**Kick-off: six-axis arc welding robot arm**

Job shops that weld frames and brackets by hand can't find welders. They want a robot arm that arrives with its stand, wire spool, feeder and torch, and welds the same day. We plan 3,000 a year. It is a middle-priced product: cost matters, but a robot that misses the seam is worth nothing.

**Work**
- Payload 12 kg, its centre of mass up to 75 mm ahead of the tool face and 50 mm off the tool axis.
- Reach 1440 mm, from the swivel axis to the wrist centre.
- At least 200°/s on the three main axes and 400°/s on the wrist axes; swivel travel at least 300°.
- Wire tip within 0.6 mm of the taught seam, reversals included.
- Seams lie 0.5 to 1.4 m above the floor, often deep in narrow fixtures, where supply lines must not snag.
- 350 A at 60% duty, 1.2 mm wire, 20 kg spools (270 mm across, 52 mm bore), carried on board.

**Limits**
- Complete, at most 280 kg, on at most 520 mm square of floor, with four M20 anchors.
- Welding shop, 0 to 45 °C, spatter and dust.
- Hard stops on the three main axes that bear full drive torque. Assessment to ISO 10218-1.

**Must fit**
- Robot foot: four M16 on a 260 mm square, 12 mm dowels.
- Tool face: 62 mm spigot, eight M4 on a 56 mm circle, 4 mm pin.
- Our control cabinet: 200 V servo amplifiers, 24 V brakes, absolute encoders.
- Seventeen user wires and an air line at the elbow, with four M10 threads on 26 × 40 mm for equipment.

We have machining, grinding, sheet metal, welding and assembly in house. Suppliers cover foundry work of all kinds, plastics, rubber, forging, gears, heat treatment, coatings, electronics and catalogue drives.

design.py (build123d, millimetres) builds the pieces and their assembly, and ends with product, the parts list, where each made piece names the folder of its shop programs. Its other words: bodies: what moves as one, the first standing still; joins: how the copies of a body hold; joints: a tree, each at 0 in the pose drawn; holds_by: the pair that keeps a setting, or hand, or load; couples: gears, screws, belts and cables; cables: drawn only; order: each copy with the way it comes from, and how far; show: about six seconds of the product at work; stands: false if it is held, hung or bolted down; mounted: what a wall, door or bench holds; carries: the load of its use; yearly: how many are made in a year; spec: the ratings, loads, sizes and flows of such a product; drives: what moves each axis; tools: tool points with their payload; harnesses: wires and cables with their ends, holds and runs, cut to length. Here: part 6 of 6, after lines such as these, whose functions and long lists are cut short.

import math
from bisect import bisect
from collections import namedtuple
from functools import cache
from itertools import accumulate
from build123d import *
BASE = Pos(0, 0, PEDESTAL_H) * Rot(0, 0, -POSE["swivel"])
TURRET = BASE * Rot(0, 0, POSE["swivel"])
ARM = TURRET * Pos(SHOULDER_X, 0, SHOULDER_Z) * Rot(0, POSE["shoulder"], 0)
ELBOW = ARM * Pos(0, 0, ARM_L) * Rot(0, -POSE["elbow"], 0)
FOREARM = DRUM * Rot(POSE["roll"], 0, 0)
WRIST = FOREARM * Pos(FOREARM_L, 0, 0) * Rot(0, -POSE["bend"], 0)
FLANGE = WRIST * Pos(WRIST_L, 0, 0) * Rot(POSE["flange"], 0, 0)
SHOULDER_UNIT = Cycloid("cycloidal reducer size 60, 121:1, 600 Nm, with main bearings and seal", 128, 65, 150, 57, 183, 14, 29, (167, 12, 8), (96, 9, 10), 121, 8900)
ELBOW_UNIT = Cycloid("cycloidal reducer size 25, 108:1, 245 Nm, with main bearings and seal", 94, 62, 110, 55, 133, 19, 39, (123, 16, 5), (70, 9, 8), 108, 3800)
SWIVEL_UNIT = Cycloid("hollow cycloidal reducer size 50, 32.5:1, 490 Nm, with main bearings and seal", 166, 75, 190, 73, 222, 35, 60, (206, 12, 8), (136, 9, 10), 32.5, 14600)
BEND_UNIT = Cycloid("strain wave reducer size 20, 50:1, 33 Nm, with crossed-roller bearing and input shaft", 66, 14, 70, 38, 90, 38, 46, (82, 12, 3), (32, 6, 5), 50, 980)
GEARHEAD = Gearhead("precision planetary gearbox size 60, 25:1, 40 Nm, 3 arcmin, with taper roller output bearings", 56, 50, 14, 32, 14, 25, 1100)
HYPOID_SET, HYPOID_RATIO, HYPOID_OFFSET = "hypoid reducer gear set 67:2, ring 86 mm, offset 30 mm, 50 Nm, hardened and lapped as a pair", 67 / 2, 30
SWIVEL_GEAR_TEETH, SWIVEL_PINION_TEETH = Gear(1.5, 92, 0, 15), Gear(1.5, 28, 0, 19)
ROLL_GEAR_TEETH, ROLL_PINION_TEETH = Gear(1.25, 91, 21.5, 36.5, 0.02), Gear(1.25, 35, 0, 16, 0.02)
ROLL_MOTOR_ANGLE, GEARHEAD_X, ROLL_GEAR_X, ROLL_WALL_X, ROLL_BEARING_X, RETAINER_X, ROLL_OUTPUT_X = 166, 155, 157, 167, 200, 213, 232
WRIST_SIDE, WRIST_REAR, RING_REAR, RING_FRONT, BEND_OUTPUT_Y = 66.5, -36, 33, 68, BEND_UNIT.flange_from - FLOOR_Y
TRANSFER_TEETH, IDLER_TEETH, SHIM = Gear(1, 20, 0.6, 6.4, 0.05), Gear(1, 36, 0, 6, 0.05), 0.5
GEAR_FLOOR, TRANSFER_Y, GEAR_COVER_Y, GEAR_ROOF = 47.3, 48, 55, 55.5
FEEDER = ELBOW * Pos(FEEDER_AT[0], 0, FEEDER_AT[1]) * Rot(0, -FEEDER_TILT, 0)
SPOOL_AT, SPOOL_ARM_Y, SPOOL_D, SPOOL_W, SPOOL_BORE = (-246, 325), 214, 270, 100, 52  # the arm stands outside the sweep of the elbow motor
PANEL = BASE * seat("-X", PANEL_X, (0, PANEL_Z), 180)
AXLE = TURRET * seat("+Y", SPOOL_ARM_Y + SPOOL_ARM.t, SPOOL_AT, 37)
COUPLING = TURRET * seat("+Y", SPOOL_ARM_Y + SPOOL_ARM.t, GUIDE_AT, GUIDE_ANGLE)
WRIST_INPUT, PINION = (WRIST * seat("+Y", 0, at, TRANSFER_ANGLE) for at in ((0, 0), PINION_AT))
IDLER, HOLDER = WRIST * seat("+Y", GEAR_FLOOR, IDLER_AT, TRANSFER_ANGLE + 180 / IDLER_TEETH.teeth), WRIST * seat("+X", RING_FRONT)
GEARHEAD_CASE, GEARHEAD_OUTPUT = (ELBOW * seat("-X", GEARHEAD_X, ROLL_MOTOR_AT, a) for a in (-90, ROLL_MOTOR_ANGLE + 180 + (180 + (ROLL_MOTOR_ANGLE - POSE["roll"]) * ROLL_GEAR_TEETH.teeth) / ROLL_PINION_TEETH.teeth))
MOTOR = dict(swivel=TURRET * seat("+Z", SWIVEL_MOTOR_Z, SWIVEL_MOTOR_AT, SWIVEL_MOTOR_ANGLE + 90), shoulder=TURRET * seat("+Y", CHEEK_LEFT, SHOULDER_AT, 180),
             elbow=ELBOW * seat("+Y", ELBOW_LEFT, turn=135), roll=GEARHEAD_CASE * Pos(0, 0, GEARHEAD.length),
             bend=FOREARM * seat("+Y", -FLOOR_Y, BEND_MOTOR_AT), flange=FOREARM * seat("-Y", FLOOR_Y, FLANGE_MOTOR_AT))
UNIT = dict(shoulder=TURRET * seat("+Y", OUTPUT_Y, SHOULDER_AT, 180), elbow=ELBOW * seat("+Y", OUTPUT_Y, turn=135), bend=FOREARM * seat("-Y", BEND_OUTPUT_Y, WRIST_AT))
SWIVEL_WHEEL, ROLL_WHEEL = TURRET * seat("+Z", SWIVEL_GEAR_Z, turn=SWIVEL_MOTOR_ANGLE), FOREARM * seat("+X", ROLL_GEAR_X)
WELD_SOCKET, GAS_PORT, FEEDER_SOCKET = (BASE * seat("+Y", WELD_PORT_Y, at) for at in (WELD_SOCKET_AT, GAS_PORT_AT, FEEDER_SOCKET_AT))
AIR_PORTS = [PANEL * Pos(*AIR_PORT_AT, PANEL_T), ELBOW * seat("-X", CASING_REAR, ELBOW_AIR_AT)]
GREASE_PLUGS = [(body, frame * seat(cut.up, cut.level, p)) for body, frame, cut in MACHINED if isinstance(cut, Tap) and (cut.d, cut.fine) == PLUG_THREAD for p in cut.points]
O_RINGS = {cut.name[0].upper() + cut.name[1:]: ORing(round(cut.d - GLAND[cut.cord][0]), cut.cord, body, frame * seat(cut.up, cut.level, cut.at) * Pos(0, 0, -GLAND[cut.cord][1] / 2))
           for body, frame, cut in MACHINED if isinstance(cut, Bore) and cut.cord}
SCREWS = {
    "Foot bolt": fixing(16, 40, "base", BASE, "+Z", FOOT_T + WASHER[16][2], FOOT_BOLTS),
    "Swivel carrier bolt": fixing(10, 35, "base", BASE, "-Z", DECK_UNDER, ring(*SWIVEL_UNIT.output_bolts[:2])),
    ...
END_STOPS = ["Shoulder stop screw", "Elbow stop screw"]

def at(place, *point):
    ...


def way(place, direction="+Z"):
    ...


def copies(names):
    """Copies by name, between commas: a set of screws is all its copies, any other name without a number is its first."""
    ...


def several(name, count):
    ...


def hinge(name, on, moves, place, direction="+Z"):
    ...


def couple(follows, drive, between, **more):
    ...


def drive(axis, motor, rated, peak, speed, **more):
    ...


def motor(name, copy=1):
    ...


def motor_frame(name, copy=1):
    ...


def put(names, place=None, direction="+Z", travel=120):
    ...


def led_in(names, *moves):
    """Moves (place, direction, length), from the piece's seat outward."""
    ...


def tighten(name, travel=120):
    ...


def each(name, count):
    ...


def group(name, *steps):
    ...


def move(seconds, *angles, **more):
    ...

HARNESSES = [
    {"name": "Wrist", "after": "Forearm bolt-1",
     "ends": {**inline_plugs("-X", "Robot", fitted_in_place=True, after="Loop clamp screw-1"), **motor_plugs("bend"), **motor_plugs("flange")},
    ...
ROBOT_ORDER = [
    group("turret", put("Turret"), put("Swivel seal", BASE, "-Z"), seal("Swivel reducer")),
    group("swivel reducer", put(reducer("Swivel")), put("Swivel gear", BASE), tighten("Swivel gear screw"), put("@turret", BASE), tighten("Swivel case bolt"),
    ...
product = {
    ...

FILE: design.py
    "bodies": {body: copies(", ".join([names, *(name for name, s in (SCREWS | O_RINGS).items() if s.body == body),
                                       *(f"Grease plug-{k + 1}" for k, (on, _) in enumerate(GREASE_PLUGS) if on == body)])) for body, names in {
        "base": "Base",
        "turret": f"Turret, Swivel reducer case, Stop dog, Dog pin-1, Dog pin-2, Swivel seal, {motor_frame('Swivel')}, Turret cover, Harness bracket, Shoulder reducer case, {motor_frame('Shoulder')}, Buffer-1, Buffer-2, "
                  "Shipping washer-1, Shipping washer-2, Trunk clamp, Harness clamp-1, Line clamp-1, Line clamp-4, Zero strip, Spool bracket, Spool arm, Spool axle, Brake washer, Spool nut, Conduit coupling",
        "lower arm": f"Lower arm, Shoulder reducer carrier, Elbow reducer carrier, {each('Shoulder washer', 9)}, {each('Elbow washer', 9)}, Hub cap, Harness cover, "
                     "Harness clamp-2, Harness clamp-3, Line clamp-2, Line clamp-3, Zero plate-1, Zero plate-2, Earth washer-1",
        "elbow": f"Elbow housing, Elbow reducer case, {motor_frame('Elbow')}, Elbow cover, Core cover, Drum cover, Guide tube seal, Roll reducer case, Roll seal, {motor_frame('Roll')}, Buffer-3, Buffer-4, "
                 "Roll bearing outer, Roll retainer, Hub seal, Earth washer-2, Zero fork, Rating plate, "
                 f"Harness clamp-4, Line clip, User socket-2, Air port-2, Motor lead grommet, Wrist lead grommet, Feeder plate, Feeder insulator, {each('Insulating bush', 2)}, "
                 f"{each('Tray washer', 2)}, {each('Tray nut', 2)}, Cable nut-1, Feeder tray, Feeder body, Feeder rim, Feeder motor, Feeder outlet, Inlet stand, Gas valve",
        "forearm": f"Forearm, Roll gear, Roll hub, Roll bearing inner, Guide tube, Tube clamp, Wire way liner, Wrist lead grommet-2, Side gasket-1, Side gasket-2, Right cover, Left cover, Zero plug, {motor_frame('Wrist', 1)}, {motor_frame('Wrist', 2)}, Motor mount-1, Motor mount-2, Bend belt, Flange belt, "
                   "Bend reducer case, Shaft housing, Bend bearing inner, Nose bearing outer, Pulley bearing outer, Circlip",
        "wrist": "Wrist body, Bend reducer carrier, Bend bearing outer, Sealing cap, Gear cover, Gear cover O-ring, Cover pin-1, Cover pin-2, Rear flange seal, Front flange seal, Flange bearing outer, Seal holder, "
                 "Idler pin, Thrust washer-1, Thrust washer-2, Pinion bearing outer-1, Pinion bearing outer-2, Pinion shim-1, Pinion shim-2, Pinion spacer, Load ring, Bend pin",
        "flange": "Tool flange, Flange bearing inner, Hypoid ring, Ring shim, Torch adapter, Tool pin, Bracket pin-1, Bracket pin-2, Torch pin, Torch bracket, Torch cap, Torch body, Torch neck, Torch nozzle, Cable nut-2",
        "swivel input": "Swivel reducer input, Swivel gear",
        "swivel rotor": "Swivel motor rotor, Swivel pinion, Swivel pinion washer",
        "shoulder rotor": "Shoulder motor rotor, Shoulder reducer input",
        "elbow rotor": "Elbow motor rotor, Elbow reducer input",
        "roll pinion": "Roll reducer carrier, Roll pinion, Roll pinion washer",
        "roll rotor": "Roll motor rotor, Roll reducer input",
        "bend input": "Bend reducer input, Wrist pulley-1, Wrist pulley washer-1",
        "bend rotor": "Wrist motor rotor-1, Motor pulley-1, Motor pulley washer-1",
        "flange pinion": "Hypoid pinion, Pinion bearing inner-1, Pinion bearing inner-2, Transfer gear-2, Gear key-2, Pinion end washer",
        "idler": "Idler gear, Idler bearing",
        "wrist shaft": "Wrist shaft, Transfer gear-1, Gear key-1, Gear washer-1, Pulley key, Nose bearing inner, Pulley bearing inner, Wrist pulley-2, Wrist pulley washer-2",
        "flange rotor": "Wrist motor rotor-2, Motor pulley-2, Motor pulley washer-2",
        "spool": "Spool, Welding wire"}.items()},
    "joins": [[*copies(pair), kind] for kind, pairs in {
        "weld": ["Column, Floor plate", "Top plate, Column", *[f"{gusset}, {other}" for gusset in several("Gusset", 4) for other in ("Column", "Floor plate")]],  # MAG fillets
        "glue": ["Stop pad-1, Stop pin", "Stop pad-2, Stop pin", "Type plate, Base", "Rating plate, Feeder motor", "Wire way liner, Roll gear"],
        "press": [*[f"Buffer-{k + 1}, {screw}" for k, screw in enumerate(copies(", ".join(END_STOPS)))],
                  "Stop pin, Base", "Dog pin-1, Swivel reducer case", "Dog pin-2, Swivel reducer case",
                  "Foot pin-1, Top plate", "Foot pin-2, Top plate", "Guide tube, Roll gear", "Hub seal, Roll retainer", "Idler pin, Wrist body", "Idler bearing, Idler gear",
                  "Cover pin-1, Wrist body", "Cover pin-2, Wrist body", "Bend pin, Wrist body", "Zero plug, Forearm",
                  "Bracket pin-1, Torch adapter", "Bracket pin-2, Torch adapter", "Torch pin, Torch bracket",
                  "Swivel seal, Turret", "Roll seal, Elbow housing", "Guide tube seal, Drum cover", "Rear flange seal, Wrist body", "Front flange seal, Seal holder",
                  "Sealing cap, Wrist body", "Bend bearing outer, Gear cover", "Pulley bearing outer, Shaft housing", "Nose bearing inner, Wrist shaft", "Tool pin, Tool flange",
                  "Motor lead grommet, Elbow housing", "Wrist lead grommet, Elbow housing", "Wrist lead grommet-2, Forearm"],
        "snap": ["Battery, Battery holder", "Tube bush-1, Cable tube", "Tube bush-2, Cable tube"],
        "clamp": ["Torch body, Torch cap", "Tube clamp, Guide tube"]}.items() for pair in pairs],
    "joints": [
        hinge("swivel", "base", "turret", TURRET), hinge("shoulder", "turret", "lower arm", ARM, "+Y"), hinge("elbow", "lower arm", "elbow", ELBOW, "-Y"),
        hinge("roll", "elbow", "forearm", FOREARM * Pos(ROLL_OUTPUT_X, 0, 0), "+X"), hinge("bend", "forearm", "wrist", WRIST, "-Y"), hinge("flange", "wrist", "flange", FLANGE, "+X"),
        hinge("swivel input", "turret", "swivel input", SWIVEL_WHEEL), hinge("swivel rotor", "turret", "swivel rotor", MOTOR["swivel"]),
        hinge("shoulder rotor", "turret", "shoulder rotor", MOTOR["shoulder"]), hinge("elbow rotor", "elbow", "elbow rotor", MOTOR["elbow"]),
        hinge("roll pinion", "elbow", "roll pinion", GEARHEAD_OUTPUT, "-Z"), hinge("roll rotor", "elbow", "roll rotor", MOTOR["roll"], "-Z"),
        hinge("bend input", "forearm", "bend input", UNIT["bend"]), hinge("bend rotor", "forearm", "bend rotor", MOTOR["bend"], "-Z"),
        hinge("flange pinion", "wrist", "flange pinion", PINION * Pos(0, 0, TRANSFER_Y)), hinge("idler", "wrist", "idler", IDLER),
        hinge("wrist shaft", "wrist", "wrist shaft", WRIST_INPUT * Pos(0, 0, WRIST_SIDE)),  # the gears take it along when the wrist bends
        hinge("flange rotor", "forearm", "flange rotor", MOTOR["flange"], "-Z"), {**hinge("spool", "turret", "spool", AXLE), "holds_by": copies("Brake washer, Spool")}],
    "couples": [
        couple("swivel input", "swivel", "Swivel reducer input, Swivel reducer carrier", ratio=SWIVEL_UNIT.ratio, unit=True),
        couple("swivel rotor", "swivel input", "Swivel pinion, Swivel gear", ratio=-SWIVEL_GEAR_TEETH.teeth / SWIVEL_PINION_TEETH.teeth),
        couple("shoulder rotor", "shoulder", "Shoulder reducer input, Shoulder reducer carrier", ratio=SHOULDER_UNIT.ratio, unit=True),
        couple("elbow rotor", "elbow", "Elbow reducer input, Elbow reducer carrier", ratio=ELBOW_UNIT.ratio, unit=True),
        couple("roll pinion", "roll", "Roll pinion, Roll gear", ratio=-ROLL_GEAR_TEETH.teeth / ROLL_PINION_TEETH.teeth),
        couple("roll rotor", "roll pinion", "Roll reducer input, Roll reducer carrier", ratio=GEARHEAD.ratio, unit=True),
        couple("bend input", "bend", "Bend reducer input, Bend reducer carrier", ratio=-BEND_UNIT.ratio, unit=True),
        couple("bend rotor", "bend input", "Motor pulley-1, Wrist pulley-1", belt="Bend belt-1"),
        couple("flange pinion", "flange", "Hypoid pinion, Hypoid ring", ratio=HYPOID_RATIO, unit=True),
        couple("idler", "flange pinion", "Idler gear, Transfer gear-2", ratio=-TRANSFER_TEETH.teeth / IDLER_TEETH.teeth),
        couple("wrist shaft", "idler", "Transfer gear-1, Idler gear", ratio=-IDLER_TEETH.teeth / TRANSFER_TEETH.teeth),
        couple("flange rotor", "wrist shaft", "Motor pulley-2, Wrist pulley-2", belt="Flange belt-1")],
    "drives": [  # the motor's torque times the ratio and the efficiency, or the reducer's rating where that is less
        drive("swivel", motor("Swivel"), 290, 870, 260), drive("shoulder", motor("Shoulder"), 600, 1500, 230), drive("elbow", motor("Elbow"), 245, 612, 260),
        drive("roll", motor("Roll"), 33, 100, 470), drive("bend", motor("Wrist", 1), 26, 73, 470), drive("flange", motor("Wrist", 2), 16, 50, 700, **{"with": "bend"})],
    "tools": [{"on": "Tool flange-1", "at": at(FLANGE), "payload_kg": 12}],
    "carries": [{"on": ["Tool flange-1"], "newtons": 118}, {"on": ["Spool-1"], "newtons": 150}],  # the payload, and the rest of a full 20 kg spool
    "harnesses": HARNESSES,
    "cables": [  # the welding wire, from the spool to the coupling, and on to the feeder in a Bowden casing; with 2.5 m it lets the arm stretch out, which takes 2.25 m
        {"d": 1.2, "finish": "copper", "through": [["turret", at(TURRET, SPOOL_AT[0] - 38, SPOOL_ARM_Y + 54, SPOOL_AT[1] - 94), way(TURRET, (-1, -0.1, 0.4))], ["turret", at(COUPLING, -12, 0, 14), way(COUPLING, "+X")]]},
        {"d": 11, "finish": "black rubber", "through": [["turret", at(COUPLING, 90, 0, 14), way(COUPLING, "+X")], ["turret", at(TURRET, -760, SPOOL_ARM_Y + 4, 590), way(TURRET, (-1, -0.1, 0.2))],
                                                        ["turret", at(TURRET, -1330, 150, 540), way(TURRET, (-1, -0.1, 0))], ["turret", at(TURRET, -1620, 90, 800), way(TURRET, (0, -0.1, 1))],
                                                        ["elbow", at(FEEDER, -300, 0, -6), way(FEEDER, (1, 0, 0.1))], ["elbow", at(FEEDER, -116, 0, 0), way(FEEDER, "+X")]]}],
    "order": [
        put("Floor plate"), put("Column", BASE), *[put(f"Gusset-{k + 1}", BASE * Rot(0, 0, 90 * k), (1, 0, 1)) for k in range(4)], put("Top plate", BASE),
        put("Foot pin-1, Foot pin-2", BASE),
        group("robot", *ROBOT_ORDER), put("@robot", BASE),
        *[led_in(f"{name}-{k}, {name}-{k + 1}", (BASE, "+Z", 46), (BASE, side, 200)) for name in ("Foot washer", "Foot bolt") for k, side in ((1, "+Y"), (3, "-Y"))],
        put(each("Shipping washer", 2), TURRET), tighten("Shipping bolt"), put("Welding plug", WELD_SOCKET),
        put("Power hood, Signal hood", PANEL), tighten("Hood screw")],
    "show": [
        move(1.2, 23, 67, 32, 2, 30, -150, 0), move(0.4, 20, 74, 30, -8, 41, -150, 0),
        move(0.7, 10, 70, 24, 11, 41, -165, 30, steady=True), move(0.7, 0, 68, 22, 32, 41, -180, 60, steady=True),
        move(0.7, -10, 70, 24, 53, 41, -195, 90, steady=True), move(0.7, -20, 74, 30, 72, 41, -210, 120, steady=True),
        move(1.1, -40, 45, 60, -20, -35, 20, 120), move(1, 0, 0, 0, 0, 0, 0, 120)],
    "stands": False, "mounted": ["Floor plate-1"],  # on four M20 anchors, inside a fenced cell
    "spec": {"grams": 242000,
             "mates": [["Tool flange-1", "PCD 56"]],
             "flows": [{"of": "air", "bar": 4.9, "in": at(AIR_PORTS[0], 0, 0, 10), "out": at(AIR_PORTS[1], 0, 0, 10), "bore": 4}]},
}
